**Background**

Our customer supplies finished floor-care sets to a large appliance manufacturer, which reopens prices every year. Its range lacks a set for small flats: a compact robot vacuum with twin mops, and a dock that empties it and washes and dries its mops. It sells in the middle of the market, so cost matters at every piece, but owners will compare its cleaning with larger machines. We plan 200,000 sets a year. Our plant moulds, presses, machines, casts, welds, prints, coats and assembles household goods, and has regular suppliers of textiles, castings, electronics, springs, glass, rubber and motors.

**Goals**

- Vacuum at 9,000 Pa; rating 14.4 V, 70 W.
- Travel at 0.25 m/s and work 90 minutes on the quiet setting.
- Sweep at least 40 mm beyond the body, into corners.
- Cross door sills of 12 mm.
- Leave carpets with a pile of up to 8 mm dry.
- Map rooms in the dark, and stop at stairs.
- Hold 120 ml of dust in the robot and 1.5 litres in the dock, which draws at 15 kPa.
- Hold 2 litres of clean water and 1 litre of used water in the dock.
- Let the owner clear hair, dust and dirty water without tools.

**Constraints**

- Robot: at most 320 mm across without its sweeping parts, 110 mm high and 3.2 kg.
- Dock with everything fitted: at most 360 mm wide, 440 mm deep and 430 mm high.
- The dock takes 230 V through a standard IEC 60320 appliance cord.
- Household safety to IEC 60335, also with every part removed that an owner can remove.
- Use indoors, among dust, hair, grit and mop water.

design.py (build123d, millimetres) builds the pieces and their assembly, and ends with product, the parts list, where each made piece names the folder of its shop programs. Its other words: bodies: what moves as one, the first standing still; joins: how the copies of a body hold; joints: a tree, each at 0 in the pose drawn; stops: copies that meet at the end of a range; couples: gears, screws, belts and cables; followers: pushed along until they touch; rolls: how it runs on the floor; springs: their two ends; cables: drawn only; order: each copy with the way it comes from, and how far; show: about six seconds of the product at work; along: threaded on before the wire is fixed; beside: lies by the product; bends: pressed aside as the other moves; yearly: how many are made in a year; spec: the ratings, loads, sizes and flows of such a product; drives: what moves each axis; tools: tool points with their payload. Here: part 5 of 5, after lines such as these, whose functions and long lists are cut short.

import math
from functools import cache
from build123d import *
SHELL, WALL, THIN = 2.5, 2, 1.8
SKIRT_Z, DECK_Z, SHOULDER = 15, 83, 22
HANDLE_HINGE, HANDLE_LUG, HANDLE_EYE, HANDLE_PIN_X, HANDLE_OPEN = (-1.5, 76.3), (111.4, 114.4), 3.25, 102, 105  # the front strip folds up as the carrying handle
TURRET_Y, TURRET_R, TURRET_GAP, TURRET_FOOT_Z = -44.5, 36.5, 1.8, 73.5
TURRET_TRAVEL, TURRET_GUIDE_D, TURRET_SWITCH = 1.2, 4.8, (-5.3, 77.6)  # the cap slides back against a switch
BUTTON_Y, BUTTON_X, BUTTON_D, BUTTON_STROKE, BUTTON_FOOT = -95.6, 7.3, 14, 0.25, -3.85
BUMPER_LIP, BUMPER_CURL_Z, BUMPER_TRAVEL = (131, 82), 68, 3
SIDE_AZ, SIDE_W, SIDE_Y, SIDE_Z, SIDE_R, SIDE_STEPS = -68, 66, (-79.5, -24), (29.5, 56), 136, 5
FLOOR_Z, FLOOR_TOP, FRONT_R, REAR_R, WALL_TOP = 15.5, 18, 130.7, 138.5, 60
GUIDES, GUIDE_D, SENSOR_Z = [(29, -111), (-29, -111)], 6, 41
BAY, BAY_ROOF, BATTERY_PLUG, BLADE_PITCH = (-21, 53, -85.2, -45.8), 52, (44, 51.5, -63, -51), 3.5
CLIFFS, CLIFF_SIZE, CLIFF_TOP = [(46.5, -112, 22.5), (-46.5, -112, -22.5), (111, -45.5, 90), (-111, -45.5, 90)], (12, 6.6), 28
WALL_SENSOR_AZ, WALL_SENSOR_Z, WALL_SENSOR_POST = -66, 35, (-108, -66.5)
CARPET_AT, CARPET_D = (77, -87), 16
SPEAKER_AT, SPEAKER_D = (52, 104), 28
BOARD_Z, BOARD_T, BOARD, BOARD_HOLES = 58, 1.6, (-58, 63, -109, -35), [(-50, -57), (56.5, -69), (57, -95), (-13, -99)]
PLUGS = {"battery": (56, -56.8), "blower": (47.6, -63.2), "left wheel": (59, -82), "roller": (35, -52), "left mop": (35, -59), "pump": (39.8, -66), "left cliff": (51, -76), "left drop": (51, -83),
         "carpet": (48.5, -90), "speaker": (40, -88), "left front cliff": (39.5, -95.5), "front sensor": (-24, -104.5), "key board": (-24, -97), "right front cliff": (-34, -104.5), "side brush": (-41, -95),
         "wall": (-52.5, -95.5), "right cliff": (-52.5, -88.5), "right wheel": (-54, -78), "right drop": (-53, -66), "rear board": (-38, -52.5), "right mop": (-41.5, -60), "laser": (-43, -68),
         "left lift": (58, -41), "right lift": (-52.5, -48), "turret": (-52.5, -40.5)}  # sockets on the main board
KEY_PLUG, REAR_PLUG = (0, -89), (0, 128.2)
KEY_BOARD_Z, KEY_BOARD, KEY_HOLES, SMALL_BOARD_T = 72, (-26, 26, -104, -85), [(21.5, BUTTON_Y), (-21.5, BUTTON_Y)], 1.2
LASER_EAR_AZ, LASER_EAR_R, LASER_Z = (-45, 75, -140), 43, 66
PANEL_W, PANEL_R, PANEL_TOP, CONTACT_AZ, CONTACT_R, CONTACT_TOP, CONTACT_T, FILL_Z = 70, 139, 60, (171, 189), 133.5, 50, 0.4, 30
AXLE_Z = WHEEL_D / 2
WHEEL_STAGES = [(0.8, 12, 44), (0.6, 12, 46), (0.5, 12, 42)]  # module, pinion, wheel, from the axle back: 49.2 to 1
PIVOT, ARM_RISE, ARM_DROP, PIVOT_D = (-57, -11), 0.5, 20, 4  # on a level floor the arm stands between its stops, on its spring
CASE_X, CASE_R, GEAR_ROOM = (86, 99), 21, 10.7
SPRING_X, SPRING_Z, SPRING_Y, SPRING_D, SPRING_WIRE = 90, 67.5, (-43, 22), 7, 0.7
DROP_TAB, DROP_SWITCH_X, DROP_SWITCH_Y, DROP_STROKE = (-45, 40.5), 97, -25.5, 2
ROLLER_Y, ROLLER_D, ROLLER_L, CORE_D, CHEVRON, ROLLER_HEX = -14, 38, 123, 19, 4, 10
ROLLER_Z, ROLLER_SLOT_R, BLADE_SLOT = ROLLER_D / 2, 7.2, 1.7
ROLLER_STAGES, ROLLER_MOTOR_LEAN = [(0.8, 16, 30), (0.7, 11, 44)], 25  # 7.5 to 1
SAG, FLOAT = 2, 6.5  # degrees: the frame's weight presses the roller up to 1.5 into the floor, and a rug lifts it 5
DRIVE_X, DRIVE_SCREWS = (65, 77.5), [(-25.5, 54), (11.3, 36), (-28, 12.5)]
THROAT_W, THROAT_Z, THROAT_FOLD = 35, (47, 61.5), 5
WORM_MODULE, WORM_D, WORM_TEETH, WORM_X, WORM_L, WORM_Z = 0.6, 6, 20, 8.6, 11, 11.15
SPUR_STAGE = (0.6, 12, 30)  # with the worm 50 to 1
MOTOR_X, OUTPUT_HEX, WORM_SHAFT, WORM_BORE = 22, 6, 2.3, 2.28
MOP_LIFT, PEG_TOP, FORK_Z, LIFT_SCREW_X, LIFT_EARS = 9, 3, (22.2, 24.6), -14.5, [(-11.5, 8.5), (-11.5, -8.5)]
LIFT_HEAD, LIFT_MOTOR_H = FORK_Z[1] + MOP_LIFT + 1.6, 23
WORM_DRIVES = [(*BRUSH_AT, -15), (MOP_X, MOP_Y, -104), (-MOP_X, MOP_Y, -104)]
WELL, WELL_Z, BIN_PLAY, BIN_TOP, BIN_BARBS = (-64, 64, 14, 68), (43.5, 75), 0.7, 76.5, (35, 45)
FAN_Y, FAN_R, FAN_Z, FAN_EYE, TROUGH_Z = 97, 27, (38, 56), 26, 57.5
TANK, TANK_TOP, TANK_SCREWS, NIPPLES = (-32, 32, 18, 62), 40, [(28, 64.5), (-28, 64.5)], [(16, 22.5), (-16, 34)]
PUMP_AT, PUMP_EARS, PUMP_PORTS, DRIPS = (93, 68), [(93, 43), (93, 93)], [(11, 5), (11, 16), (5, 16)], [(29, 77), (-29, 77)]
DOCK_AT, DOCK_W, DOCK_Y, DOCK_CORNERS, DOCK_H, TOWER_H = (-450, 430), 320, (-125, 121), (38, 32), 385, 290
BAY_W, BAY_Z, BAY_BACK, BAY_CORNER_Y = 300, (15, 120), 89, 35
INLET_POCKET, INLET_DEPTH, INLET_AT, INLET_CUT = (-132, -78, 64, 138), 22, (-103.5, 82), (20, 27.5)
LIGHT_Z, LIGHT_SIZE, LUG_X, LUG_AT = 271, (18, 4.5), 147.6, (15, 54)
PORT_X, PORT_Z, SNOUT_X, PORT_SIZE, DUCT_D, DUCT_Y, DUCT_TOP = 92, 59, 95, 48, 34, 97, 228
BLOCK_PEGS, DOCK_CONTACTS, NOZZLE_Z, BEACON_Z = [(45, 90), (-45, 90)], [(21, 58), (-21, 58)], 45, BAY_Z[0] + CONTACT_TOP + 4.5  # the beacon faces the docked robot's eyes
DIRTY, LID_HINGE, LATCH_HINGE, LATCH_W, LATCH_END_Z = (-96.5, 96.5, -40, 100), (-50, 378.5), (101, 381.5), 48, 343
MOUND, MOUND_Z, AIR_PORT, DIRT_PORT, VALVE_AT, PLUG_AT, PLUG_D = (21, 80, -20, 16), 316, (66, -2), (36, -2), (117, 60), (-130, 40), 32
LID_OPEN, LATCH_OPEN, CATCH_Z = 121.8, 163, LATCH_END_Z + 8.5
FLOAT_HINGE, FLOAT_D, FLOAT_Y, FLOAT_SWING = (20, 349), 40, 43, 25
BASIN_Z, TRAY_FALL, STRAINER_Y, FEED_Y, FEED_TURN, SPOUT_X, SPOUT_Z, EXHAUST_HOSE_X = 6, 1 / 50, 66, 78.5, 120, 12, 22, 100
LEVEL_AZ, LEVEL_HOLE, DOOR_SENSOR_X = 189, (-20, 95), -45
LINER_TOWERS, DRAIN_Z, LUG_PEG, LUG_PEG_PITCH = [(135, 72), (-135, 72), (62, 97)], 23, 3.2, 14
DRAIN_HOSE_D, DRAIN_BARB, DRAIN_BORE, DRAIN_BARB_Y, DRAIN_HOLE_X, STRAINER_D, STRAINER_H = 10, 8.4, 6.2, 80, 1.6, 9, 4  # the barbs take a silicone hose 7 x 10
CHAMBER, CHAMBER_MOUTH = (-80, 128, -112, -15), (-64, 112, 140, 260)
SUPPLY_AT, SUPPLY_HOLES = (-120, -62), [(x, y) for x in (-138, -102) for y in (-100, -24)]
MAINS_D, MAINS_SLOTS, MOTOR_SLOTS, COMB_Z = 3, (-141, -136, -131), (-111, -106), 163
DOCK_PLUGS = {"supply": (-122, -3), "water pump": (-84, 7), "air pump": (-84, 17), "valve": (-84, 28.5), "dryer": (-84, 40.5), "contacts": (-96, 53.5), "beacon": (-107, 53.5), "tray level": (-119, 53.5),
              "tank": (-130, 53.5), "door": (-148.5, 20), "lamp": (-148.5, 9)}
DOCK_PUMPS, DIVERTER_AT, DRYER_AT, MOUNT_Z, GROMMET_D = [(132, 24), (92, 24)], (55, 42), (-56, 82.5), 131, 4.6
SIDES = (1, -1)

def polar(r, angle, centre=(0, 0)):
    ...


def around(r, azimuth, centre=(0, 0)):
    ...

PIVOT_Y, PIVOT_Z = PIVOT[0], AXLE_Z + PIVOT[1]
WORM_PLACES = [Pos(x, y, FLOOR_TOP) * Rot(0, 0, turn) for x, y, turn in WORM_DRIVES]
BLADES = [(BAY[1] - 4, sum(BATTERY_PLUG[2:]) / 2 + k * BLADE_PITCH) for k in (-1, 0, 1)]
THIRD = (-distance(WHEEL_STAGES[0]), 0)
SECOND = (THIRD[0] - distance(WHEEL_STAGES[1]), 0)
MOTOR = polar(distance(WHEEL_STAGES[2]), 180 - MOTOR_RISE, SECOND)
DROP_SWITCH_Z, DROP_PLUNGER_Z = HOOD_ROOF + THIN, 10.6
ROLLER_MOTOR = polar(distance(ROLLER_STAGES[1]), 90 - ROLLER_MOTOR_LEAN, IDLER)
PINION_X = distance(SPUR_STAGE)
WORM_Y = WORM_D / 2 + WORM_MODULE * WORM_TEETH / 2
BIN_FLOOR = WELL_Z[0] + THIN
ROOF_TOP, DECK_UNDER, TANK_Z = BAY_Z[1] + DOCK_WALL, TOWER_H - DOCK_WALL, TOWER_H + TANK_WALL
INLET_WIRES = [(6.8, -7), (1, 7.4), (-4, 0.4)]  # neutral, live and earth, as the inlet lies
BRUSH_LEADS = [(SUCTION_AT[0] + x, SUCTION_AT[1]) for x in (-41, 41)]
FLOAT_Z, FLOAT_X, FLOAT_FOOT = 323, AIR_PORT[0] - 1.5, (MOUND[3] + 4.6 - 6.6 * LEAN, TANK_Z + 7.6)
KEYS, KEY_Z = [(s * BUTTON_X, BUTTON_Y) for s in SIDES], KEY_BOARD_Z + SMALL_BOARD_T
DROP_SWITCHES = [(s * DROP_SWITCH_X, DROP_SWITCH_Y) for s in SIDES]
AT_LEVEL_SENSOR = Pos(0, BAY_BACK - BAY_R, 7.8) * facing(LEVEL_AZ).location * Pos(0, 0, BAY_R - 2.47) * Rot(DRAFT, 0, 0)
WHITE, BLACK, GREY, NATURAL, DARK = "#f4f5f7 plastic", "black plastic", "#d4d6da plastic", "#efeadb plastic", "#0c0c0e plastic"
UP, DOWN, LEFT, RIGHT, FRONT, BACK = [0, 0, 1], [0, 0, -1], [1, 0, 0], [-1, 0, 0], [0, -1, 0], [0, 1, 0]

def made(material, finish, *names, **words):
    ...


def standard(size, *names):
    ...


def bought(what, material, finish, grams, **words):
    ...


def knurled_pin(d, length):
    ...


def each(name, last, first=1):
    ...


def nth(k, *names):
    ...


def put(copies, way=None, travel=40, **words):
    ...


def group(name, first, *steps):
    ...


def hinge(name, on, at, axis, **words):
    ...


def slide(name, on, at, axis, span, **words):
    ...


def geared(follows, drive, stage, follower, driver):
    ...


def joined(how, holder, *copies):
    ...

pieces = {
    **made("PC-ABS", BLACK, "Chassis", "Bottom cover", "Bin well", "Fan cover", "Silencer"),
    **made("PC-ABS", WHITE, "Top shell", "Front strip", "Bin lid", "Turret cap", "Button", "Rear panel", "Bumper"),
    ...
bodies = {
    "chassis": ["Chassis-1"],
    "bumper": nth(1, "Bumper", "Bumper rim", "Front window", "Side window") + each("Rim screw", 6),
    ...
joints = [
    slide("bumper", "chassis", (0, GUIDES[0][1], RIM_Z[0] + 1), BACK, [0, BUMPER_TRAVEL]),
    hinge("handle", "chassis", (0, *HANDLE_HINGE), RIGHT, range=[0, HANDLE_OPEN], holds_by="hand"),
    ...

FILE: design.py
stops = [
    {"joint": "bumper", "at": 0, "between": ["Bumper rim-1", "Bottom cover-1"]},
    {"joint": "bumper", "at": BUMPER_TRAVEL, "between": ["Bumper rim-1", "Bottom cover-1"]},
    *[{"joint": "handle", "at": at, "between": ["Front strip-1", "Top shell-1"]} for at in (0, HANDLE_OPEN)],
    *[{"joint": "turret", "at": at, "between": ["Turret cap-1", "Top shell-1"]} for at in (0, TURRET_TRAVEL)],
    {"joint": "roller frame", "at": -SAG, "between": ["Roller frame-1", "Chassis-1"]},
    {"joint": "roller frame", "at": FLOAT, "between": ["Roller guard-1", "Chassis-1"]},
]
couples = [
    geared("roller idler", "roller", ROLLER_STAGES[0], "Roller idler-1", "Roller gear-1"),
    geared("roller rotor", "roller idler", ROLLER_STAGES[1], "Roller pinion-1", "Roller idler-1"),
]
# Ratings are the motor's torque times ratio times efficiency: 0.75 for three spur stages, 0.85 for two, 0.55 for worm and spur. The drivers' current limits set the peaks.
drives = [
    {"joint": "roller", "by": ["Roller motor-1", "Roller motor shaft-1"], "rated": 0.05, "peak": 0.12, "speed": 6600},
    {"joint": "fan", "by": ["Blower-1", "Impeller-1"], "rated": 0.0064, "peak": 0.012, "speed": 312000},
    {"joint": "laser", "by": ["Laser base-1", "Laser head-1"], "rated": 0.002, "peak": 0.005, "speed": 1800},
]

joins = [
    *joined("press", "Chassis-1", "Fan boot-1", *each("Arm pin", 2), *each("Frame pin", 2)), ["Battery plug-1", "Chassis-1", "snap"],
    *joined("glue", "Chassis-1", *each("Cliff sensor", 4), "Carpet sensor-1", "Speaker-1", "Battery pad-1"),
    *joined("glue", "Bumper-1", "Front window-1", "Side window-1"),
    *joined("glue", "Bin-1", "Inlet flap-1", "Emptying flap-1"),  # by their top 3 mm only, so that the air swings them open
    *joined("glue", "Bin-1", "Inlet gasket-1", "Filter gasket-1", "Flap gasket-1"), ["Filter seal-1", "Filter-1", "glue"], ["Flap plate-1", "Emptying flap-1", "glue"],
    *joined("glue", "Top shell-1", *each("Seat magnet", 2), "Turret switch-1"), *joined("glue", "Bin lid-1", *each("Lid magnet", 2)),
    *joined("glue", "Roller core-1", *each("Roller blade", 2), *each("Bristle strip", 2)), ["Cap bearing outer-1", "Roller core-1", "press"],
    *joined("press", "Roller case-1", "Idler pin-1", "Roller bearing outer-1"),
    *joined("overmould", "Side brush-1", *each("Brush tuft", 3)),
    *joined("solder", "Main board-1", *each("Light gate", 2)),
    *joined("solder", "Key board-1", *each("Key switch", 2)), *joined("solder", "Rear board-1", *each("Charge contact", 2)),
    ["Floor lip-1", "Roller guard-1", "glue"], ["Duct gasket-1", "Bin well-1", "glue"], *joined("glue", "Outlet boot-1", "Emptying duct-1", "Emptying lid-1"), ["Relief valve-1", "Reservoir-1", "press"],
    *joined("press", "Top shell-1", *each("Handle pin", 2)), ["Caster pin-1", "Caster fork-1", "press"], ["Fill valve-1", "Rear panel-1", "glue"],
    ["Roller guard-1", "Roller frame-1", "snap"], ["Cap bearing inner-1", "Roller cap-1", "press"], ["Roller bearing inner-1", "Roller gear-1", "press"],
    ["Roller pinion-1", "Roller motor shaft-1", "press"], ["Bin cover-1", "Bin-1", "snap"], ["Throat bellows-1", "Bin well-1", "glue"],
    ["Blower-1", "Fan boot-1", "press"], ["Fan gasket-1", "Blower-1", "glue"], ["Silencer foam-1", "Silencer-1", "glue"],
    ["Emptying lid-1", "Emptying duct-1", "weld"], ["Reservoir lid-1", "Reservoir-1", "weld"], ["Vent membrane-1", "Reservoir lid-1", "weld"],
]
followers = [{"joint": "turret switch", "between": ["Turret plunger-1", "Turret cap-1"], "toward": -1}]  # its spring brings the cap back
springs, wheel_steps, worm_steps = [], [], []

for k, (side, s) in enumerate((("left", 1), ("right", -1)), 1):
    case, cover, wheel_hood = nth(1, *(f"{side.title()} {what}" for what in ("gear case", "gear cover", "wheel hood")))
    motor, shaft, pinion, second, third, axle, bush, outer, inner, hub, tyre, wheel_screw, switch, plunger = nth(
        k, "Wheel motor", "Wheel motor shaft", "Wheel pinion", "Second gear", "Third gear", "Axle gear", "Axle bush", "Axle bearing outer", "Axle bearing inner", "Wheel hub", "Tyre", "Wheel screw",
        "Drop switch", "Drop plunger")
    pins, motor_screws, cover_screws = each("Gear pin", 2 * k, 2 * k - 1), each("Wheel motor screw", 2 * k, 2 * k - 1), each("Gear cover screw", 3 * k, 3 * k - 2)
    arm, wheel, out, inward = f"{side} arm", f"{side} wheel", [s, 0, 0], [-s, 0, 0]
    bodies.update({arm: [case, cover, motor, bush, outer, *pins, *motor_screws, *cover_screws], wheel: [axle, inner, hub, tyre, wheel_screw],
                   f"{side} third gear": [third], f"{side} second gear": [second], f"{side} rotor": [shaft, pinion],
                   f"{side} drop switch": [plunger], f"{side} button": nth(k, "Button", "Key plunger")})
    middle = s * sum(CASE_X) / 2
    joints += [hinge(arm, "chassis", (middle, PIVOT_Y, PIVOT_Z), RIGHT, range=[-ARM_RISE, ARM_DROP], lifted=True),
               *[hinge(name, arm, (middle, u, AXLE_Z + v), LEFT) for name, (u, v) in ((wheel, (0, 0)), (f"{side} third gear", THIRD), (f"{side} second gear", SECOND), (f"{side} rotor", MOTOR))],
               slide(f"{side} drop switch", "chassis", (*DROP_SWITCHES[k - 1], DROP_SWITCH_Z + DROP_PLUNGER_Z), BACK, [0, DROP_STROKE + 0.2]),
               slide(f"{side} button", "chassis", (*KEYS[k - 1], DECK_Z - 1), DOWN, [0, BUTTON_STROKE])]
    stops += [{"joint": arm, "at": at, "between": [case, wheel_hood]} for at in (-ARM_RISE, ARM_DROP)]
    couples += [geared(f"{side} third gear", wheel, WHEEL_STAGES[0], third, axle), geared(f"{side} second gear", f"{side} third gear", WHEEL_STAGES[1], second, third),
                geared(f"{side} rotor", f"{side} second gear", WHEEL_STAGES[2], pinion, second)]
    drives.append({"joint": wheel, "by": [motor, shaft], "rated": 0.3, "peak": 0.8, "speed": 540})
    followers.append({"joint": f"{side} drop switch", "between": [plunger, case], "toward": -1})
    springs.append({"copy": f"Wheel spring-{k}", "from": [arm, [s * SPRING_X, SPRING_Y[0], SPRING_Z]], "to": ["chassis", [s * SPRING_X, SPRING_Y[1], SPRING_Z]]})
    joins += [*joined("press", case, bush, *pins), [outer, cover, "press"], [inner, axle, "press"], [pinion, shaft, "press"], [tyre, hub, "overmould"],
              [switch, wheel_hood, "glue"], [f"Button-{k}", f"Key plunger-{k}", "press"]]
    wheel_steps += [
        group(f"{side} cover", cover, put([outer, inner], inward, 10)),
        group(f"{side} tyred hub", hub, put(tyre, in_place="poured")),  # injected over the hub
        group(arm, case, put([bush, *pins], out, 20), put([motor, shaft], inward, 15), put(motor_screws, out, 20), put(pinion, out, 15), put([axle, second], out, 20), put(third, out, 20),
              put(f"@{side} cover", out, 20), put(cover_screws, out, 15), put(f"@{side} tyred hub", out, 20), put(wheel_screw, out, 15)),
        put(f"@{arm}", UP, 90), put(f"Arm pin-{k}", out, 60), put(wheel_hood, UP, 70), put(each("Hood screw", 3 * k, 3 * k - 2), DOWN, 20),
        put([switch, plunger], UP, 15), put(f"Wheel spring-{k}", UP, 15),
    ]

for k, (name, place) in enumerate(zip(("side brush", "left mop", "right mop"), WORM_PLACES), 1):
    case, motor, shaft, worm, wheel, pin, lower, seal = nth(k, "Worm case", "Worm motor", "Worm motor shaft", "Worm", "Worm wheel", "Worm wheel pin", "Lower bush", "Output seal")
    cover, gear, upper = nth(k - 1, "Mop cover", "Mop gear", "Mop bush") if k > 1 else nth(k, "Worm cover", "Output gear", "Upper bush")
    spot = lambda *at: (place * Pos(*at)).position
    worm_axis = list(spot(-1, 0, 0) - spot(0, 0, 0))
    bodies.update({name: [gear], f"{name} worm wheel": [wheel], f"{name} rotor": [shaft, worm]})
    joints += [hinge(name, "chassis", spot(0, 0, 5), UP), hinge(f"{name} worm wheel", "chassis", spot(PINION_X, 0, 8), UP), hinge(f"{name} rotor", "chassis", spot(MOTOR_X, WORM_Y, WORM_Z), worm_axis)]
    couples += [{"follows": f"{name} worm wheel", "drive": f"{name} rotor", "ratio": -1 / WORM_TEETH, "between": [wheel, worm]},
                {"follows": name, "drive": f"{name} worm wheel", "ratio": -SPUR_STAGE[1] / SPUR_STAGE[2], "between": [gear, wheel]}]
    drives.append({"joint": f"{name} rotor", "by": [motor, shaft], "rated": 0.004, "peak": 0.009, "speed": 54000})  # at the worm; the output gives 0.11 N m at 180 rpm
    joins += [*joined("press", case, lower, seal, pin), [upper, cover, "press"], [worm, shaft, "press"]]
    lift_steps = []
    if k == 1:
        bodies[name] += ["Side brush-1", "Brush screw-1", *each("Brush tuft", 3)]
    else:
        # The carriage lifts the plate through the gear. Lowered, the pads take 3 N each off the sprung wheels, so the body floats on them.
        lift, carriage, plunger, magnet, plate, keeper, pad = nth(k - 1, "Lift slide", "Lift carriage", "Mop plunger", "Mop magnet", "Mop plate", "Mop keeper", "Mop pad")
        bodies.update({f"{name} lift": [carriage], f"{name} plate": [plunger, magnet, plate, keeper, pad]})
        joints += [slide(f"{name} lift", "chassis", spot(LIFT_SCREW_X, 0, FORK_Z[0]), UP, [0, MOP_LIFT]), slide(f"{name} plate", name, spot(0, 0, PEG_TOP), UP, [0, MOP_LIFT + 0.45])]
        followers.append({"joint": f"{name} plate", "between": [plunger, carriage], "pushed": True})
        drives.append({"joint": f"{name} lift", "by": [lift, carriage], "rated": 15, "peak": 30, "speed": 5})
        joins += [[magnet, plunger, "glue"], [keeper, magnet, "magnet"], [pad, plate, "glue"]]
        worm_steps.append(group(f"{name} plunger", plunger, put(magnet, DOWN, 10)))
        lift_steps = [put(f"@{name} plunger", UP, 20), put([lift, carriage], worm_axis, 20), put(each("Lift screw", 2 * k - 2, 2 * k - 3), UP, 45)]
    worm_steps += [
        group(f"{name} motor", [motor, shaft], put(worm, worm_axis, 12)),
        group(f"{name} cover", cover, put(upper, DOWN, 10)),
        group(f"{name} drive", case, put([lower, pin], UP, 20), put(seal, DOWN, 10), put(gear, UP, 30), put(wheel, UP, 20),
              put(f"@{name} motor", UP, 20), put(f"@{name} cover", UP, 20), put(each("Worm cover screw", 3 * k, 3 * k - 2), UP, 20), *lift_steps),
        put(f"@{name} drive", UP, 70),
    ]

order = [
    put("Chassis-1"),
    put([*each("Cliff sensor", 4), "Carpet sensor-1", "Speaker-1", "Fan boot-1", "Balance weight-1"], UP, 70), put(each("Weight screw", 2), DOWN, 20), put("Battery plug-1", DOWN, 50),
    *worm_steps, put(each("Worm case screw", 6), DOWN, 20),
    group("roller drive", "Roller case-1", put(["Roller bearing outer-1", "Roller bearing inner-1"], LEFT, 20), put("Idler pin-1", LEFT, 20), put(["Roller motor-1", "Roller motor shaft-1"], RIGHT, 20),
          put(each("Roller motor screw", 2), LEFT, 20), put("Roller gear-1", LEFT, 25), put("Roller idler-1", LEFT, 20), put("Roller pinion-1", LEFT, 15), put("Roller case cover-1", LEFT, 10),
          put(each("Roller cover screw", 3), LEFT, 15)),
    group("roller unit", "Roller frame-1", put("@roller drive", LEFT, 50), put(each("Roller case screw", 2), RIGHT, 140)),
    put("@roller unit", UP, 80), put("Frame pin-1", LEFT, 90), put("Frame pin-2", RIGHT, 90),
    *wheel_steps,
    group("reservoir", "Reservoir-1", put("Reservoir lid-1", UP, 10), put("Vent membrane-1", UP, 10), put("Relief valve-1", DOWN, 12)), put("@reservoir", UP, 70), put(each("Reservoir screw", 2), DOWN, 20),
    put("Pump-1", UP, 70), put(each("Pump screw", 2), UP, 60),
    put(["Blower-1", "Impeller-1"], UP, 70), put("Fan gasket-1", UP, 30),
    group("silencer", "Silencer-1", put("Silencer foam-1", DOWN, 45)), put("@silencer", UP, 70), put(each("Silencer screw", 2), DOWN, 20),
    group("emptying duct", "Emptying duct-1", put("Emptying lid-1", UP, 10), put("Outlet boot-1", BACK, 35)), put("@emptying duct", UP, 50), put(each("Duct screw", 2), UP, 30),
    group("bin well", "Bin well-1", put("Duct gasket-1", LEFT, 25)), put("@bin well", UP, 50), put("Throat bellows-1", UP, 40),
    put("Fan cover-1", UP, 15), put(each("Well screw", 2) + each("Fan cover screw", 3), UP, 20),
    group("rear board", "Rear board-1", put(each("Charge contact", 2), DOWN, 10)),
    group("rear panel", "Rear panel-1", put("Fill valve-1", BACK, 15), put("@rear board", UP, 30), put(each("Contact screw", 2), UP, 20)),
    put("@rear panel", BACK, 25), put(each("Panel screw", 2), DOWN, 20),
    put(["Front sensor-1", "Wall sensor-1"], UP, 50), put([*each("Front sensor screw", 2), "Wall sensor screw-1"], UP, 40),
    put(["Left leaf-1", "Right leaf-1"], UP, 30), put(each("Leaf screw", 2), UP, 20),
    group("caster", "Caster fork-1", put("Caster wheel-1", DOWN, 25), put("Caster pin-1", LEFT, 30)), put("@caster", DOWN, 45), put("Caster washer-1", UP, 35), put("Caster screw-1", UP, 40),
    group("main board", "Main board-1", put(each("Light gate", 2), UP, 10)), put("@main board", UP, 30), put(each("Board screw", 4), UP, 25),
    group("key board", "Key board-1", put(nth(1, "Key switch", "Key plunger"), UP, 10), put(nth(2, "Key switch", "Key plunger"), UP, 10), put("Button-1", UP, 10), put("Button-2", UP, 10)),
    group("top", "Top shell-1", put(["Front strip-1", *each("Seat magnet", 2)], UP, 15), put("Handle pin-1", LEFT, 35), put("Handle pin-2", RIGHT, 35),
          put(["Turret switch-1", "Turret plunger-1"], DOWN, 20), put("Turret cap-1", DOWN, 40), put(["Laser base-1", "Laser head-1"], DOWN, 40), put(each("Laser screw", 3), DOWN, 20),
          put("@key board", DOWN, 20), put(each("Key board screw", 2), DOWN, 15)),
    put("@top", UP, 80), put(each("Shell screw", 6), DOWN, 60),
    group("bumper", "Bumper-1", put("Front window-1", BACK, 15), put("Side window-1", [*around(-1, SIDE_AZ), 0], 15), put("Bumper rim-1", DOWN, 20), put(each("Rim screw", 6), DOWN, 15)),
    put("@bumper", FRONT, 150),
    put("Battery pad-1", DOWN, 50), put("Battery-1", DOWN, 50), put("Bottom cover-1", DOWN, 20), put(each("Bottom screw", 4), DOWN, 20),
    group("roller", "Roller core-1", put("Roller blade-1", UP, 10), put("Roller blade-2", DOWN, 10), put("Bristle strip-1", FRONT, 10), put("Bristle strip-2", BACK, 10),
          put(["Cap bearing outer-1", "Cap bearing inner-1"], RIGHT, 10), put("Roller cap-1", RIGHT, 10)),
    put("@roller", path=[[-4.7, 0, 0], [0, 0, -45]]), group("guard", "Roller guard-1", put("Floor lip-1", DOWN, 10)), put("@guard", DOWN, 20),
    group("side brush", each("Brush tuft", 3), put("Side brush-1", in_place="poured")),  # injected over the tufts
    put("@side brush", DOWN, 20), put("Brush screw-1", DOWN, 25),
    *[step for k in (1, 2) for step in (group(f"mop {k}", f"Mop plate-{k}", put(f"Mop keeper-{k}", UP, 10), put(f"Mop pad-{k}", DOWN, 10)), put(f"@mop {k}", DOWN, 25))],
    group("filter", "Filter-1", put("Filter seal-1", BACK, 10)),
    group("flap", "Emptying flap-1", put("Flap plate-1", RIGHT, 10)),
    group("bin", "Bin-1", put("@filter", UP, 35), put("Inlet flap-1", UP, 35), put("@flap", LEFT, 10), put("Flap gasket-1", LEFT, 10), put("Inlet gasket-1", FRONT, 10), put("Filter gasket-1", BACK, 10), put("Bin cover-1", UP, 15)),
    group("bin lid", "Bin lid-1", put(each("Lid magnet", 2), DOWN, 10)),
    put("@bin", UP, 45), put("@bin lid", UP, 15),
]

TINTED = "#6576b4 clear plastic"
dock_pieces = {
    **made("ABS", WHITE, "Dock base", "Ramp", "Front panel", "Cord holder", "Tank deck", "Guide lug", "Drain elbow"),
    **made("ABS V0", WHITE, "Rear shell", "Bay liner"),
    **made("ABS V0", BLACK, "Bag chamber", "Motor housing", "Supply cover", "Dryer duct"),
    **made("ABS", BLACK, "Wash tray", "Contact block", "Left duct half", "Right duct half"),
    **made("ABS", TINTED, "Tank floor", "Tank dome", "Tank lid", "Tank latch"),
    **made("ABS", "#4a5a96 clear plastic", "Dirty tank"),
    **made("ABS", "clear", "Float", "Float cover"),
    **made("mild steel S235", "zinc steel", "Float weight"),
    **made("ABS", "grey plastic", "Air cap"),
    **made("TPE", "grey rubber", "Elbow"),
    **made("TPE", WHITE, "Hatch"),
    **made("PC", DARK, "Light window"),
    **made("rubber EPDM", "black rubber", "Dust port"),
    **made("rubber EPDM", "grey rubber", "Air seat"),
    **made("silicone", "#3d4878 rubber", "Fill plug"),
    **made("foam", "dark grey foam", "Door seal", "Lid seal", "Motor filter", "Motor seat", "Motor jacket", "Motor cushion"),
    **made("FR4", "green", "Dock board"),
    **standard("TAPPING 3.5x13", "Liner screw", "Chamber screw", "Deck screw", "Rear screw", "Housing screw"),
    **standard("TAPPING 2.9x9.5", "Unit screw", "Supply cover screw"),
    "Float pin": knurled_pin(3, 12),
    "Lid pin": knurled_pin(3, 14),
    "Latch pin": knurled_pin(3, 14),
    **standard("ORING 9x2", "Spigot ring"),
    **standard("MAGNET 6x1", "Door magnet"),
    **standard("MAGNET 6x3", "Float magnet"),  # potted in its glue
    **standard("FOOT 12x2", "Dock foot"),
    "Dock contact": bought("sprung charging pin 6 mm, 3 A, gold-plated", "brass", "brass", 2),
    "Refill nozzle": bought("sprung refill nozzle with 4 mm barb", "ABS", "grey plastic", 1),
    "Beacon": bought("infrared docking beacon module with 38 kHz receiver, 5 V", "PC", DARK, 3),
    "Tank sensor": bought("self-adhesive magnetic switch module, 1.5 mT, 3.3 V", "FR4", "green", 1),
    "Door sensor": bought("self-adhesive magnetic switch module, 1.5 mT, 3.3 V", "FR4", "green", 1),
    "Level sensor": bought("potted capacitive water level sensor, 3.3 V", "ABS", BLACK, 1),
    "Status lamp": bought("self-adhesive LED module 5 V, 0.1 W", "FR4", "white plastic", 1),
    "Dust bag": bought("nonwoven dust bag 1.8 l with collar", "felt", "white felt", 25),
    "Suction motor": bought("through-flow vacuum motor 230 V, 650 W, double insulated, with thermal fuse", "steel", "zinc steel", 950),
    "Water pump": bought("diaphragm water pump 20 V, 4 W", "PP", "grey plastic", 70),
    "Air pump": bought("diaphragm air pump 20 V, 5 W, with vacuum relief valve set to 8 kPa", "PP", "grey plastic", 70),
    "Diverter valve": bought("twin solenoid valve, one inlet and two outlets, both normally closed, 20 V, 2 W", "acetal", "grey plastic", 25),
    "Dryer": bought("blower with PTC heater 20 V, 25 W, thermostat and thermal fuse", "PBT", BLACK, 60),
    "Power supply": bought("fused supply 230 V to 20 V, 3 A, 60 W, with an 8 A relay output", "FR4", "#d8b84a plastic", 135),
    "Board spacer": bought("snap-in nylon board spacer, 8.2 high", "PA6", NATURAL, 0.3),
    "Mains inlet": bought("mains inlet IEC 60320 C14, 10 A, with snaps for a 2 mm wall", "PA6", BLACK, 11),
    "Inlet boot": bought("insulating boot for a C14 inlet, with side entry", "silicone", "black rubber", 2),
    "Clean valve": bought("tank outlet valve 16 mm with spigot seal and 6 mm barb", "ABS", "clear", 4),
}
DOCK_COUNTS = {"Dock foot": 4, "Guide lug": 2, "Liner screw": 3, "Dock contact": 2, "Chamber screw": 4, "Housing screw": 4, "Unit screw": 8, "Board spacer": 8, "Deck screw": 4,
               "Supply cover screw": 2, "Rear screw": 8, "Lid pin": 2, "Latch pin": 2, "Spigot ring": 2}
every = lambda name: each(name, DOCK_COUNTS.get(name, 1))
dock_copies = [copy for name in dock_pieces for copy in every(name)]
at_dock = lambda x, y, z: [x + DOCK_AT[0], y + DOCK_AT[1], z]
bodies.update({"tank lid": ["Tank lid-1", *every("Lid pin"), *every("Latch pin")], "tank latch": ["Tank latch-1"], "float": ["Float-1", "Float weight-1", "Float cover-1", "Float magnet-1"]})
joints += [
    hinge("tank lid", "chassis", at_dock(0, *LID_HINGE), LEFT, range=[0, LID_OPEN], after={"tank latch": 40}, holds_by="hand"),
    hinge("tank latch", "tank lid", at_dock(0, *LATCH_HINGE), LEFT, range=[0, LATCH_OPEN], holds_by="hand"),
    hinge("float", "chassis", at_dock(AIR_PORT[0], *FLOAT_HINGE), LEFT, range=[0, FLOAT_SWING], holds_by="load"),
]
stops += [{"joint": "tank lid", "at": LID_OPEN, "between": ["Tank lid-1", "Tank dome-1"]},  # it leans there, past its centre
          {"joint": "float", "at": 0, "between": ["Float-1", "Dirty tank-1"]}, {"joint": "float", "at": FLOAT_SWING, "between": ["Float-1", "Air seat-1"]}]
joins += [
    *joined("glue", "Dock base-1", *every("Dock foot")), *joined("rests", "Dock base-1", "Ramp-1", "Wash tray-1"), ["Drain elbow-1", "Wash tray-1", "rests"],
    *joined("glue", "Contact block-1", *every("Dock contact"), "Refill nozzle-1", "Beacon-1"), *joined("weld", "Bay liner-1", *every("Guide lug"), "Contact block-1"),
    # These pilots and grommets only locate; screws hold these pieces
    ["Bay liner-1", "Dock base-1", "press"], *joined("press", "Bay liner-1", *nth(1, "Water pump", "Air pump", "Diverter valve", "Dryer", "Supply cover")), ["Motor housing-1", "Bag chamber-1", "press"],
    *joined("press", "Rear shell-1", "Tank deck-1", "Dock base-1"),
    # The spacers hold by barbs at both ends
    *joined("press", "Bay liner-1", *every("Board spacer")), *joined("press", "Power supply-1", *each("Board spacer", 4)), *joined("press", "Dock board-1", *each("Board spacer", 8, 5)),
    *joined("glue", "Left duct half-1", "Bay liner-1", "Bag chamber-1"), ["Right duct half-1", "Left duct half-1", "weld"], ["Dust port-1", "Bay liner-1", "glue"],
    ["Dust bag-1", "Bag chamber-1", "rests"], *joined("glue", "Bag chamber-1", "Motor filter-1", "Motor seat-1", "Status lamp-1"), ["Door seal-1", "Bag chamber-1", "press"],
    *joined("glue", "Front panel-1", "Door seal-1", "Light window-1"), *joined("snap", "Rear shell-1", "Hatch-1", "Mains inlet-1"), ["Cord holder-1", "Rear shell-1", "weld"],
    *joined("press", "Motor jacket-1", "Suction motor-1", "Motor housing-1"), ["Motor cushion-1", "Motor housing-1", "glue"], *joined("press", "Tank deck-1", *every("Spigot ring")),
    *joined("weld", "Tank floor-1", "Tank dome-1", "Dirty tank-1"), ["Dirty tank-1", "Tank dome-1", "weld"], ["Tank floor-1", "Tank deck-1", "rests"],
    ["Fill plug-1", "Tank dome-1", "press"], ["Lid seal-1", "Tank dome-1", "glue"], *joined("press", "Tank lid-1", *every("Lid pin"), *every("Latch pin")),
    ["Air cap-1", "Dirty tank-1", "glue"], ["Elbow-1", "Dirty tank-1", "press"], ["Clean valve-1", "Tank floor-1", "glue"], ["Float pin-1", "Air cap-1", "press"], ["Float cover-1", "Float-1", "weld"],
    ["Air seat-1", "Air cap-1", "glue"], ["Float magnet-1", "Float-1", "glue"], ["Float weight-1", "Float-1", "glue"], ["Tank sensor-1", "Tank deck-1", "glue"], ["Level sensor-1", "Dock base-1", "glue"],
    ["Door sensor-1", "Bag chamber-1", "glue"], ["Door magnet-1", "Front panel-1", "glue"], ["Dryer duct-1", "Bay liner-1", "glue"], ["Inlet boot-1", "Mains inlet-1", "press"],
]
dock_order = [
    group("liner", "Bay liner-1", put("Contact block-1", FRONT, 220), put([*every("Dock contact"), "Refill nozzle-1", "Beacon-1"], BACK, 30), put("Dryer duct-1", BACK, 40),
          put("Guide lug-1", RIGHT, 10), put("Guide lug-2", LEFT, 10), put(every("Board spacer"), UP, 20), put("Power supply-1", UP, 20), put("Supply cover-1", UP, 50),
          put(every("Supply cover screw"), DOWN, 120), put("Bag chamber-1", UP, 60), put(every("Chamber screw"), DOWN, 120)),
    group("duct", "Left duct half-1", put("Right duct half-1", RIGHT, 20)),
    group("suction unit", "Motor housing-1", put("Motor cushion-1", FRONT, 120), put("Motor jacket-1", FRONT, 40), put("Suction motor-1", FRONT, 120)),
    group("rear shell", "Rear shell-1", put(["Hatch-1", "Cord holder-1", "Mains inlet-1"], BACK, 50), put("Inlet boot-1", FRONT, 30)),
    group("deck", "Tank deck-1", put("Tank sensor-1", DOWN, 20)),
    group("front panel", "Front panel-1", put(["Light window-1", "Door seal-1", "Door magnet-1"], BACK, 45)),
    group("float", "Float-1", put("Float weight-1", LEFT, 20), put(["Float cover-1", "Float magnet-1"], LEFT, 20)),
    group("float valve", "Air cap-1", put("Air seat-1", UP, 10), put("@float", path=[[0, 12, 8], [0, 30, 20]]), put("Float pin-1", LEFT, 25)),
    group("tank lid", "Tank lid-1", put("Tank latch-1", path=[[0, 15, 15]]), put("Latch pin-1", LEFT, 100), put("Latch pin-2", RIGHT, 100)),
    group("tank", "Tank floor-1", put(["Dirty tank-1", "Clean valve-1"], UP, 30), put(["@float valve"], UP, 80), put("Elbow-1", UP, 50), put("Tank dome-1", UP, 100), put(["Fill plug-1", "Lid seal-1"], UP, 50),
          put("@tank lid", path=[[0, 2.2, 0], [0, 0, 50]]), put("Lid pin-1", path=[[17, 0, 0], [0, 0, 15]]), put("Lid pin-2", path=[[-17, 0, 0], [0, 0, 15]])),
    group("dock", "Dock base-1", put([*every("Dock foot"), "Level sensor-1"], DOWN, 15), put("Wash tray-1", UP, 20), put("Drain elbow-1", UP, 15), put("@liner", UP, 30), put(every("Liner screw"), UP, 130),
          put(nth(1, "Water pump", "Air pump", "Diverter valve", "Dryer", "Dock board"), UP, 180), put(every("Unit screw"), UP, 180),
          put("Motor seat-1", BACK, 130), put("@suction unit", BACK, 130), put(every("Housing screw"), BACK, 130), put("@duct", BACK, 160), put("Dust port-1", FRONT, 220),
          put(["Motor filter-1", "Status lamp-1", "Door sensor-1"], FRONT, 120), put("Dust bag-1", FRONT, 120), put("@deck", UP, 50), put(every("Deck screw") + every("Spigot ring"), UP, 20),
          put("@rear shell", BACK, 230), put(every("Rear screw"), BACK, 45), put("@front panel", FRONT, 50), put("Ramp-1", UP, 20), put("@tank", UP, 50)),
    put("@dock", UP, 30),
]


# ---- Cables and hoses
def lead(d, finish, *corners, last="chassis", bend=3.6):
    """Runs along a line of corners, each rounded to a radius of bend diameters. Where it ends on a body that moves, its last bend hangs free."""
    corners = [Vector(corner) for corner in corners]
    ways = [(b - a).normalized() for a, b in zip(corners, corners[1:])]
    through = [(corners[0], ways[0])]
    for corner, a, b in zip(corners[1:], ways, ways[1:] if last == "chassis" else ways[1:-1]):
        r, half = bend * d, math.radians(a.get_angle(b)) / 2
        through += [(corner - a * r * math.tan(half), a), (corner + (b - a).normalized() * r * (1 / math.cos(half) - 1), (a + b).normalized()), (corner + b * r * math.tan(half), b)]
    return {"d": d, "finish": finish, "through": [["chassis", list(at), list(way)] for at, way in through] + [[last, list(corners[-1]), list(ways[-1])]]}


def twin(d, first, second, *corners, **words):
    """A red and a black wire side by side; at its two ends they part by these offsets."""
    shifts = [first] * 2 + [(0.4 * d,) * 3] * (len(corners) - 4) + [second] * 2
    return [lead(d, finish, *[Vector(corner) + Vector(shift) * s for corner, shift in zip(corners, shifts)], **words) for s, finish in zip(SIDES, ("red rubber", SHEATH))]


def leave(at, way, run):
    return Vector(at), Vector(at) + Vector(way) * run


def reach(at, way, run):
    return leave(at, way, run)[::-1]


def plug(use, run):
    return leave((*PLUGS[use], BOARD_Z + BOARD_T) if use in PLUGS else (*DOCK_PLUGS[use], MOUNT_Z + BOARD_T), UP, run)


def worm_tabs(k, run):
    return reach((WORM_PLACES[k] * Pos(MOTOR_X + 33.8, WORM_Y, WORM_Z + 1.15)).position, UP, run)


def lift_tabs(k, run):
    return reach((WORM_PLACES[k] * Pos(LIFT_SCREW_X, 0, LIFT_HEAD + LIFT_MOTOR_H)).position, UP, run)


def battery_lead(k, d, finish):
    """From a pole of the board's plug round the board's edge to the blade under it."""
    (x, y), blade = PLUGS["battery"], (BATTERY_PLUG[1], BLADES[k][1], BAY_ROOF + WALL + 1.1)
    pole, over = leave((x, y + 3.96 * (k - 1), BOARD_Z + BOARD_T), UP, 18)
    return lead(d, finish, pole, over, over + (14, 0, 0), *reach(blade, LEFT, x + 14 - blade[0]))


def inlet_lead(k, finish):
    """From the inlet's tab up into a loop, whose 120 of slack let the inlet be wired outside the shell; then through its comb to the supply."""
    (x, z), slot = INLET_WIRES[k], MAINS_SLOTS[k]
    tab, top = leave((INLET_AT[0] - x, DOCK_Y[1] - INLET_DEPTH - 20, INLET_AT[1] + z), UP, 155 - z)
    return lead(MAINS_D, finish, tab, top, (slot, 25, top.Z), (slot, 25, COMB_Z), (slot, -55, COMB_Z), *reach(on_supply(5 * (k - 1), -39.5, 11), UP, COMB_Z - MOUNT_Z - 11))


def motor_lead(k, finish, *corners):
    """From the supply's relay through its comb, and through its hole in the housing's end to a brush."""
    slot, brush = MOTOR_SLOTS[k], (BRUSH_LEADS[k][0], 82, BRUSH_LEADS[k][1])
    return lead(MAINS_D, finish, *leave((slot, SUPPLY_AT[1] + 23.5, MOUNT_Z + 17), UP, COMB_Z - MOUNT_Z - 17), (slot, -6, COMB_Z), *corners, *reach(brush, BACK, 31))


def moved_to_dock(cable):
    return {**cable, "through": [[body, at_dock(*at), way] for body, at, way in cable["through"]]}


SHEATH, HOSE, PITCH_X, PITCH_Y, PITCH_XH = "black rubber", "white rubber", (1, 0, 0), (0, 1, 0), (1.25, 0, 0)
WORM_TABS = [(*polar(8.07, turn + 90), 0) for _, _, turn in WORM_DRIVES]
PUMP_BARBS = [(PUMP_AT[0] - 16, PUMP_AT[1] + y, FLOOR_TOP + z) for y, z in PUMP_PORTS]
# Robot rails: the battery gives 14.4 V, 7 A at most, through an 8 A fuse and the main switch; a step-down makes 5 V, 3 A from it or from the dock, and a regulator 3.3 V, 0.8 A.
# The dock gives 20 V through the rear board to the charger, which feeds the battery with 1.6 A ahead of the main switch.
# 14.4 V: blower (3.1 A, on two pins and cores each way) and both wheel motors (1.2 A peak) have their own drivers and take PWM and return their Hall pulses; roller, side brush, each mop and the pair of mop lifts hang on
# a 3.6 A bridge with a current limit; the pump on a low-side switch. 5 V: laser scanner, front sensor, speaker amplifier. 3.3 V: cliff, wall and carpet sensors, light gates, turret switch,
# key board, docking eyes and emitter. Each has the cable named after its plug below. A drop switch (wheel 17 mm down) or either key stops all drives through the motion controller;
# the power key, held down, opens the main switch.
cables = [
    battery_lead(0, 1.8, SHEATH), battery_lead(1, 1, "yellow rubber"), battery_lead(2, 1.8, "red rubber"),  # the yellow one is the thermistor's
    lead(3, SHEATH, *plug("blower", 9), (70, -82, 79), (75, 10, 72), (65, 68, 66), (37, 93, 42), *reach((15, FAN_Y, FAN_Z[0] - 5), LEFT, 8)),
    lead(2.4, SHEATH, *plug("left wheel", 16), (66, -55, 65), (68, -39, 60), *reach((CASE_X[0] - 27.5, *polar(11.5, 45, (MOTOR[0], AXLE_Z + MOTOR[1]))), (0, *polar(1, 45)), 5), last="left arm"),
    lead(2.4, SHEATH, *plug("right wheel", 13), (-54, -64, 67), (-61, -41, 61), *reach((27.5 - CASE_X[0], *polar(11.5, 45, (MOTOR[0], AXLE_Z + MOTOR[1]))), (0, *polar(1, 45)), 4), last="right arm"),
    *twin(1.4, PITCH_X, (0, *polar(9.23, -ROLLER_MOTOR_LEAN)), *plug("roller", 5), (23, -19, 69), *reach((DRIVE_X[0] - 41.5, *ROLLER_MOTOR), (0, *polar(1, 90 - ROLLER_MOTOR_LEAN)), 7), last="roller frame"),
    *twin(1.2, PITCH_X, WORM_TABS[0], *plug("side brush", 7), (-31, -107, 66), (-28, -112, 57), *worm_tabs(0, 2)),
    *twin(1.2, PITCH_X, WORM_TABS[1], *plug("left mop", 6), (17, -43, 64), (25, 7, 45), *worm_tabs(1, 4)),
    *twin(1.2, PITCH_X, WORM_TABS[2], *plug("right mop", 6), (-47, -32, 63), *worm_tabs(2, 3)),
    *twin(0.8, (0.6, 0, 0), (3.5, 0, 0), *plug("left lift", 5), (74, -5, 77), (71, 75, 75), *lift_tabs(1, 4)),
    *twin(0.8, (0.6, 0, 0), (3.5, 0, 0), *plug("right lift", 5), (-66, 4, 66), (-66, 64, 72), *lift_tabs(2, 4)),
    *twin(1.2, PITCH_XH, (6, 0, 0), *plug("pump", 5), (49, -66, 73), (77, -56, 72), (84, 3, 58), (73, 25, 43), *reach((PUMP_AT[0], PUMP_AT[1] - 20, FLOOR_TOP + 16), FRONT, 3)),
    *twin(1, (0.6, 0, 0), (4, 0, 0), *plug("speaker", 5), (48, -59, 75), (71, 35, 77), (68, 92, 52), *reach((*SPEAKER_AT, FLOOR_TOP + 5), UP, 2)),
    *twin(1, (0.6, 0, 0), (0, 0, 2.54), *plug("left drop", 7), (75, -58, 68), (94, -13, 74), *reach((DROP_SWITCH_X, DROP_SWITCH_Y + 9, DROP_SWITCH_Z + 8.94), BACK, 4)),
    *twin(1, (0.6, 0, 0), (0, 0, 2.54), *plug("right drop", 4), (-93, -12, 75), *reach((-DROP_SWITCH_X, DROP_SWITCH_Y + 9, DROP_SWITCH_Z + 8.94), BACK, 4)),
    lead(1.8, SHEATH, *plug("left front cliff", 7), (35, -110, 67), *reach((*CLIFFS[0][:2], CLIFF_TOP + 5), UP, 2)),
    lead(1.8, SHEATH, *plug("right front cliff", 5), (-43, -113, 68), *reach((*CLIFFS[1][:2], CLIFF_TOP + 5), UP, 11)),
    lead(1.8, SHEATH, *plug("left cliff", 8), *reach((*CLIFFS[2][:2], CLIFF_TOP + 5), UP, 24)),

    lead(1.8, SHEATH, *plug("right cliff", 8), *reach((*CLIFFS[3][:2], CLIFF_TOP + 5), UP, 23)),
    lead(1.8, SHEATH, *plug("carpet", 8), *reach((*CARPET_AT, CLIFF_TOP + 5), UP, 30)),
    lead(1.8, SHEATH, *plug("wall", 8), *reach((*around(127, WALL_SENSOR_AZ), WALL_SENSOR_Z + 17), UP, 12)),
    lead(2, SHEATH, *plug("front sensor", 5), (-29, -117, 71), (-20, -120, 76), *reach((-12, -119, SENSOR_Z + 26), UP, 5)),
    lead(2.8, SHEATH, *plug("rear board", 13), (-37, -38, 71), (-36, 22, 37), (-35, 62, 33), (-13, 125, 36), *reach((*REAR_PLUG, CONTACT_TOP + CONTACT_T), DOWN, 6)),
    # The top shell's three leads lie in loops, long enough to be plugged in while the shell stands beside the chassis.
    lead(2.4, SHEATH, *plug("laser", 17), (-84, -62, 77), (-77, -23, 39), (-64, -24, 56), (-61, -29, 69), *reach((-34, TURRET_Y, LASER_Z + 2.5), RIGHT, 8)),
    lead(1, "grey rubber", *plug("key board", 11), (-59, -102, 70), (-78, -92, 62), (-67, -80, 72), (-22, -89, 66), (-4, -82, 62), *reach((*KEY_PLUG, KEY_BOARD_Z), DOWN, 3)),  # a ribbon
    *twin(0.8, (0.6, 0, 0), (2.54, 0, 0), *plug("turret", 14), (-89, -8, 76), (-94, -1, 75), (-24, 8, 64), *reach((8.94 - DROP_PLUNGER_Z, TURRET_SWITCH[0] + 9, TURRET_SWITCH[1]), BACK, 4)),
    # Water: fill valve to reservoir, reservoir to pump, pump to each mop
    lead(3.6, HOSE, *leave((0, PANEL_R - 9.2, FILL_Z), FRONT, 5), (-18, 102, 33), *reach((NIPPLES[1][0], TANK[3] + 6, NIPPLES[1][1]), BACK, 1)),
    lead(3.6, HOSE, *leave((NIPPLES[0][0], TANK[3] + 6, NIPPLES[0][1]), BACK, 12), (33, 82, 25), (56, 90, 27), (64, 86, 25), *reach(PUMP_BARBS[0], RIGHT, 6)),
    lead(3.2, HOSE, *leave(PUMP_BARBS[1], RIGHT, 5), (64, 75, 41), (49, 47, 35), *reach((*DRIPS[0], FLOOR_Z + 0.2), UP, 29)),
    lead(3.2, HOSE, *leave(PUMP_BARBS[2], RIGHT, 6), (62, 65, 44), (51, 63, 39), (4, 80, 34), *reach((*DRIPS[1], FLOOR_Z + 0.2), UP, 10)),
]
# Dock rails: 230 V, 3 A from the inlet to the fused and earthed supply, whose relay feeds the double-insulated suction motor; these wires are sleeved, and keep 8 from all others.
# 20 V, 3 A from the supply to the dock board, which switches both pumps, both valves, the dryer and the charging pins. It makes 5 V for the beacon, the lamp and the relay's coil,
# and 3.3 V for the sensors of tray, tank and front panel.
(water_x, pump_y), (air_x, _) = DOCK_PUMPS
pump_barb = lambda x: (x, pump_y + 13, MOUNT_Z + 35)
valve_barb = lambda y: (DIVERTER_AT[0], DIVERTER_AT[1] + y, MOUNT_Z + 22)
on_supply = lambda x, y, z: (SUPPLY_AT[0] + x, SUPPLY_AT[1] + y, MOUNT_Z + z)
dock_cables = [
    inlet_lead(0, "blue rubber"), inlet_lead(1, "brown rubber"), inlet_lead(2, "green rubber"),
    motor_lead(0, "blue rubber", (-90, 54, 180), (-63, 109, 198)),
    motor_lead(1, "brown rubber", (-69, 103, 200), (-17, 106, 201), (17, 110, 202)),
    lead(2.6, SHEATH, *plug("supply", 15), *reach(on_supply(0, 39.5, 11), UP, 15)),
    *twin(1.3, PITCH_Y, (7, 0, 0), *plug("water pump", 5), (54, -3, 142), (111, -1, 140), *reach((water_x, pump_y - 21, MOUNT_Z + 13), FRONT, 5)),
    *twin(1.3, PITCH_Y, (7, 0, 0), *plug("air pump", 5), (-26, 11, 137), (62, -1, 146), *reach((air_x, pump_y - 21, MOUNT_Z + 13), FRONT, 5)),
    lead(2.2, SHEATH, *plug("valve", 9), (3, 26, 141), (36, 25, 151), *reach((DIVERTER_AT[0], DIVERTER_AT[1] - 16, MOUNT_Z + 16), UP, 12)),
    *twin(1.5, PITCH_Y, (6, 0, 0), *plug("dryer", 19), (-77, 46, 150), *reach((DRYER_AT[0], DRYER_AT[1] + 12, MOUNT_Z + 20), UP, 7)),
    *twin(1.6, PITCH_XH, (DOCK_CONTACTS[0][0], 0, 0), *plug("contacts", 9), (-52, 25, 138), (-15, 102, 127), (-18, 104, 110), *reach((0, BAY_BACK + 6, DOCK_CONTACTS[0][1]), UP, 4)),
    lead(2.4, SHEATH, *plug("beacon", 10), (-46, 53, 140), (-30, 66, 142), (-19, 103, 126), (-24, 104, 106), *reach((0, BAY_BACK + 5.4, BEACON_Z), BACK, 9)),
    lead(1.8, SHEATH, *plug("tray level", 11), (-49, 53, 147), (-34, 65, 143), (-33, 80, 140), (-30, 104, 122), (-19, 96, 23), (-22, 94, 5), *reach((AT_LEVEL_SENSOR * Pos(0, 0, 4)).position, (0.9, 0.4, 0), 4)),
    lead(1.8, SHEATH, *plug("tank", 5), (-77, 47, 173), (-58, 38, 257), *reach((AIR_PORT[0] - 6.5, FLOAT_FOOT[0], DECK_UNDER - 2.1), RIGHT, 3)),
    lead(1.8, SHEATH, *plug("door", 5), (-153, -13, 159), (-153, -78, 209), (-92, -108, 254), *reach((DOOR_SENSOR_X - 8, CHAMBER[2] - 1.9, LIGHT_Z), RIGHT, 15)),
    *twin(1, (0, 0.6, 0), (0, 0, 2), *plug("lamp", 5), (-153, -48, 165), (-145, -78, 173), (-86, -108, 236), (-59, -118, 259), *reach((-11, CHAMBER[2] - 0.6, LIGHT_Z), RIGHT, 2)),
    # Clean water: tank to pump to valves, and on to the nozzle or the tray's feed channel. The air pump empties the dirty tank of air, which draws the tray dry, and blows off over the tray.
    lead(5, HOSE, *leave((*VALVE_AT, TANK_Z + 30), UP, 19), *reach((VALVE_AT[0], VALVE_AT[1] - 38, TANK_Z + 3), UP, 46)),
    lead(5, HOSE, *leave((*VALVE_AT, TOWER_H - 14), DOWN, 4), *reach(pump_barb(water_x + 6), UP, 4)),
    lead(4, HOSE, *leave(pump_barb(water_x - 6), UP, 20), (93, 43, 175), *reach(valve_barb(4), UP, 11)),
    lead(3.6, HOSE, *leave(valve_barb(10), UP, 22), (79, 61, 161), (114, 89, 109), (110, 108, 53), *reach((0, BAY_BACK + 9, NOZZLE_Z), BACK, 14)),
    lead(3.6, HOSE, *leave(valve_barb(16), UP, 11), (66, 78, 168), (76, 84, 127), (71, 95, 62), (69, 107, 49), *reach((SPOUT_X, FEED_Y + 1.5, SPOUT_Z), BACK, 21)),
    lead(5, HOSE, *leave((*AIR_PORT, MOUND_Z - 14), DOWN, 53), *reach(pump_barb(air_x - 6), UP, 6)),
    lead(5, HOSE, *leave(pump_barb(air_x + 6), UP, 34), (117, 67, 186), (119, 92, 75), *reach((EXHAUST_HOSE_X, 55, SPOUT_Z), BACK, 25)),
    lead(DRAIN_HOSE_D, HOSE, *leave((0, DRAIN_BARB_Y, DRAIN_Z), BACK, 32.3), (124, 112, 48), (116, 83, 153), (74, 51, 211), *reach((*DIRT_PORT, MOUND_Z - 14), DOWN, 13), bend=3.2),
]
cables += [moved_to_dock(cable) for cable in dock_cables]

WORK = ("roller", 1440), ("side brush rotor", 36000), ("left mop rotor", 36000), ("right mop rotor", -36000), ("fan", 2880), ("laser", 1080)
product = {
    "name": "Compact robot vacuum with twin mops and wash dock",
    "yearly": 200000,
    "pieces": {**pieces, **dock_pieces}, "bodies": bodies, "joins": joins, "joints": joints, "stops": stops, "couples": couples, "followers": followers, "springs": springs,
    "drives": drives, "cables": cables, "order": order + dock_order,
    "beside": dock_copies,  # the dock is a second appliance, on the floor near the robot
    "bends": [["Left leaf-1", "Bumper-1"], ["Right leaf-1", "Bumper-1"], ["Throat bellows-1", "Roller frame-1"],  # the bellows is glued into the frame too
              *[[tuft, row] for tuft in each("Brush tuft", 3) for row in each("Roller blade", 2) + each("Bristle strip", 2) + ["Tyre-2", "Wheel hub-2"]]],
    "rolls": {"along": FRONT, "wheels": [["left wheel", "Tyre-1"], ["right wheel", "Tyre-2"], ["caster wheel", "Caster wheel-1"]]},
    "tools": [{"on": "Bin-1", "at": [0, sum(WELL[2:]) / 2, BIN_FLOOR + 15], "payload_kg": 0.1}],
    "show": [
        {"move": {"left button": BUTTON_STROKE}, "seconds": 0.3},
        {"move": {"left button": 0, "laser": 180}, "seconds": 0.4},
        {"move": {"roll": 300, **dict(WORK)}, "seconds": 2.7, "steady": True},
        {"move": {"bumper": BUMPER_TRAVEL}, "seconds": 0.3},
        {"move": {"bumper": 0, "roll": 180, **{name: 1.5 * turn for name, turn in WORK}}, "seconds": 1.5, "steady": True},
        {"move": {"left mop lift": MOP_LIFT, "right mop lift": MOP_LIFT}, "seconds": 1.8},
    ],
    "spec": {"grams": 2800, "volts": 14.4, "watts": 70, "flows": [
        {"of": "air", "bar": 0.09, "in": [0, ROLLER_Y + 16, ROLLER_Z + 20], "out": [0, WELL[2], sum(THROAT_Z) / 2], "bore": 10},
        {"of": "air", "bar": 0.15, "in": at_dock(PORT_X, 62, PORT_Z), "out": at_dock(PORT_X, -30, DUCT_TOP), "bore": 25},
    ]},
}
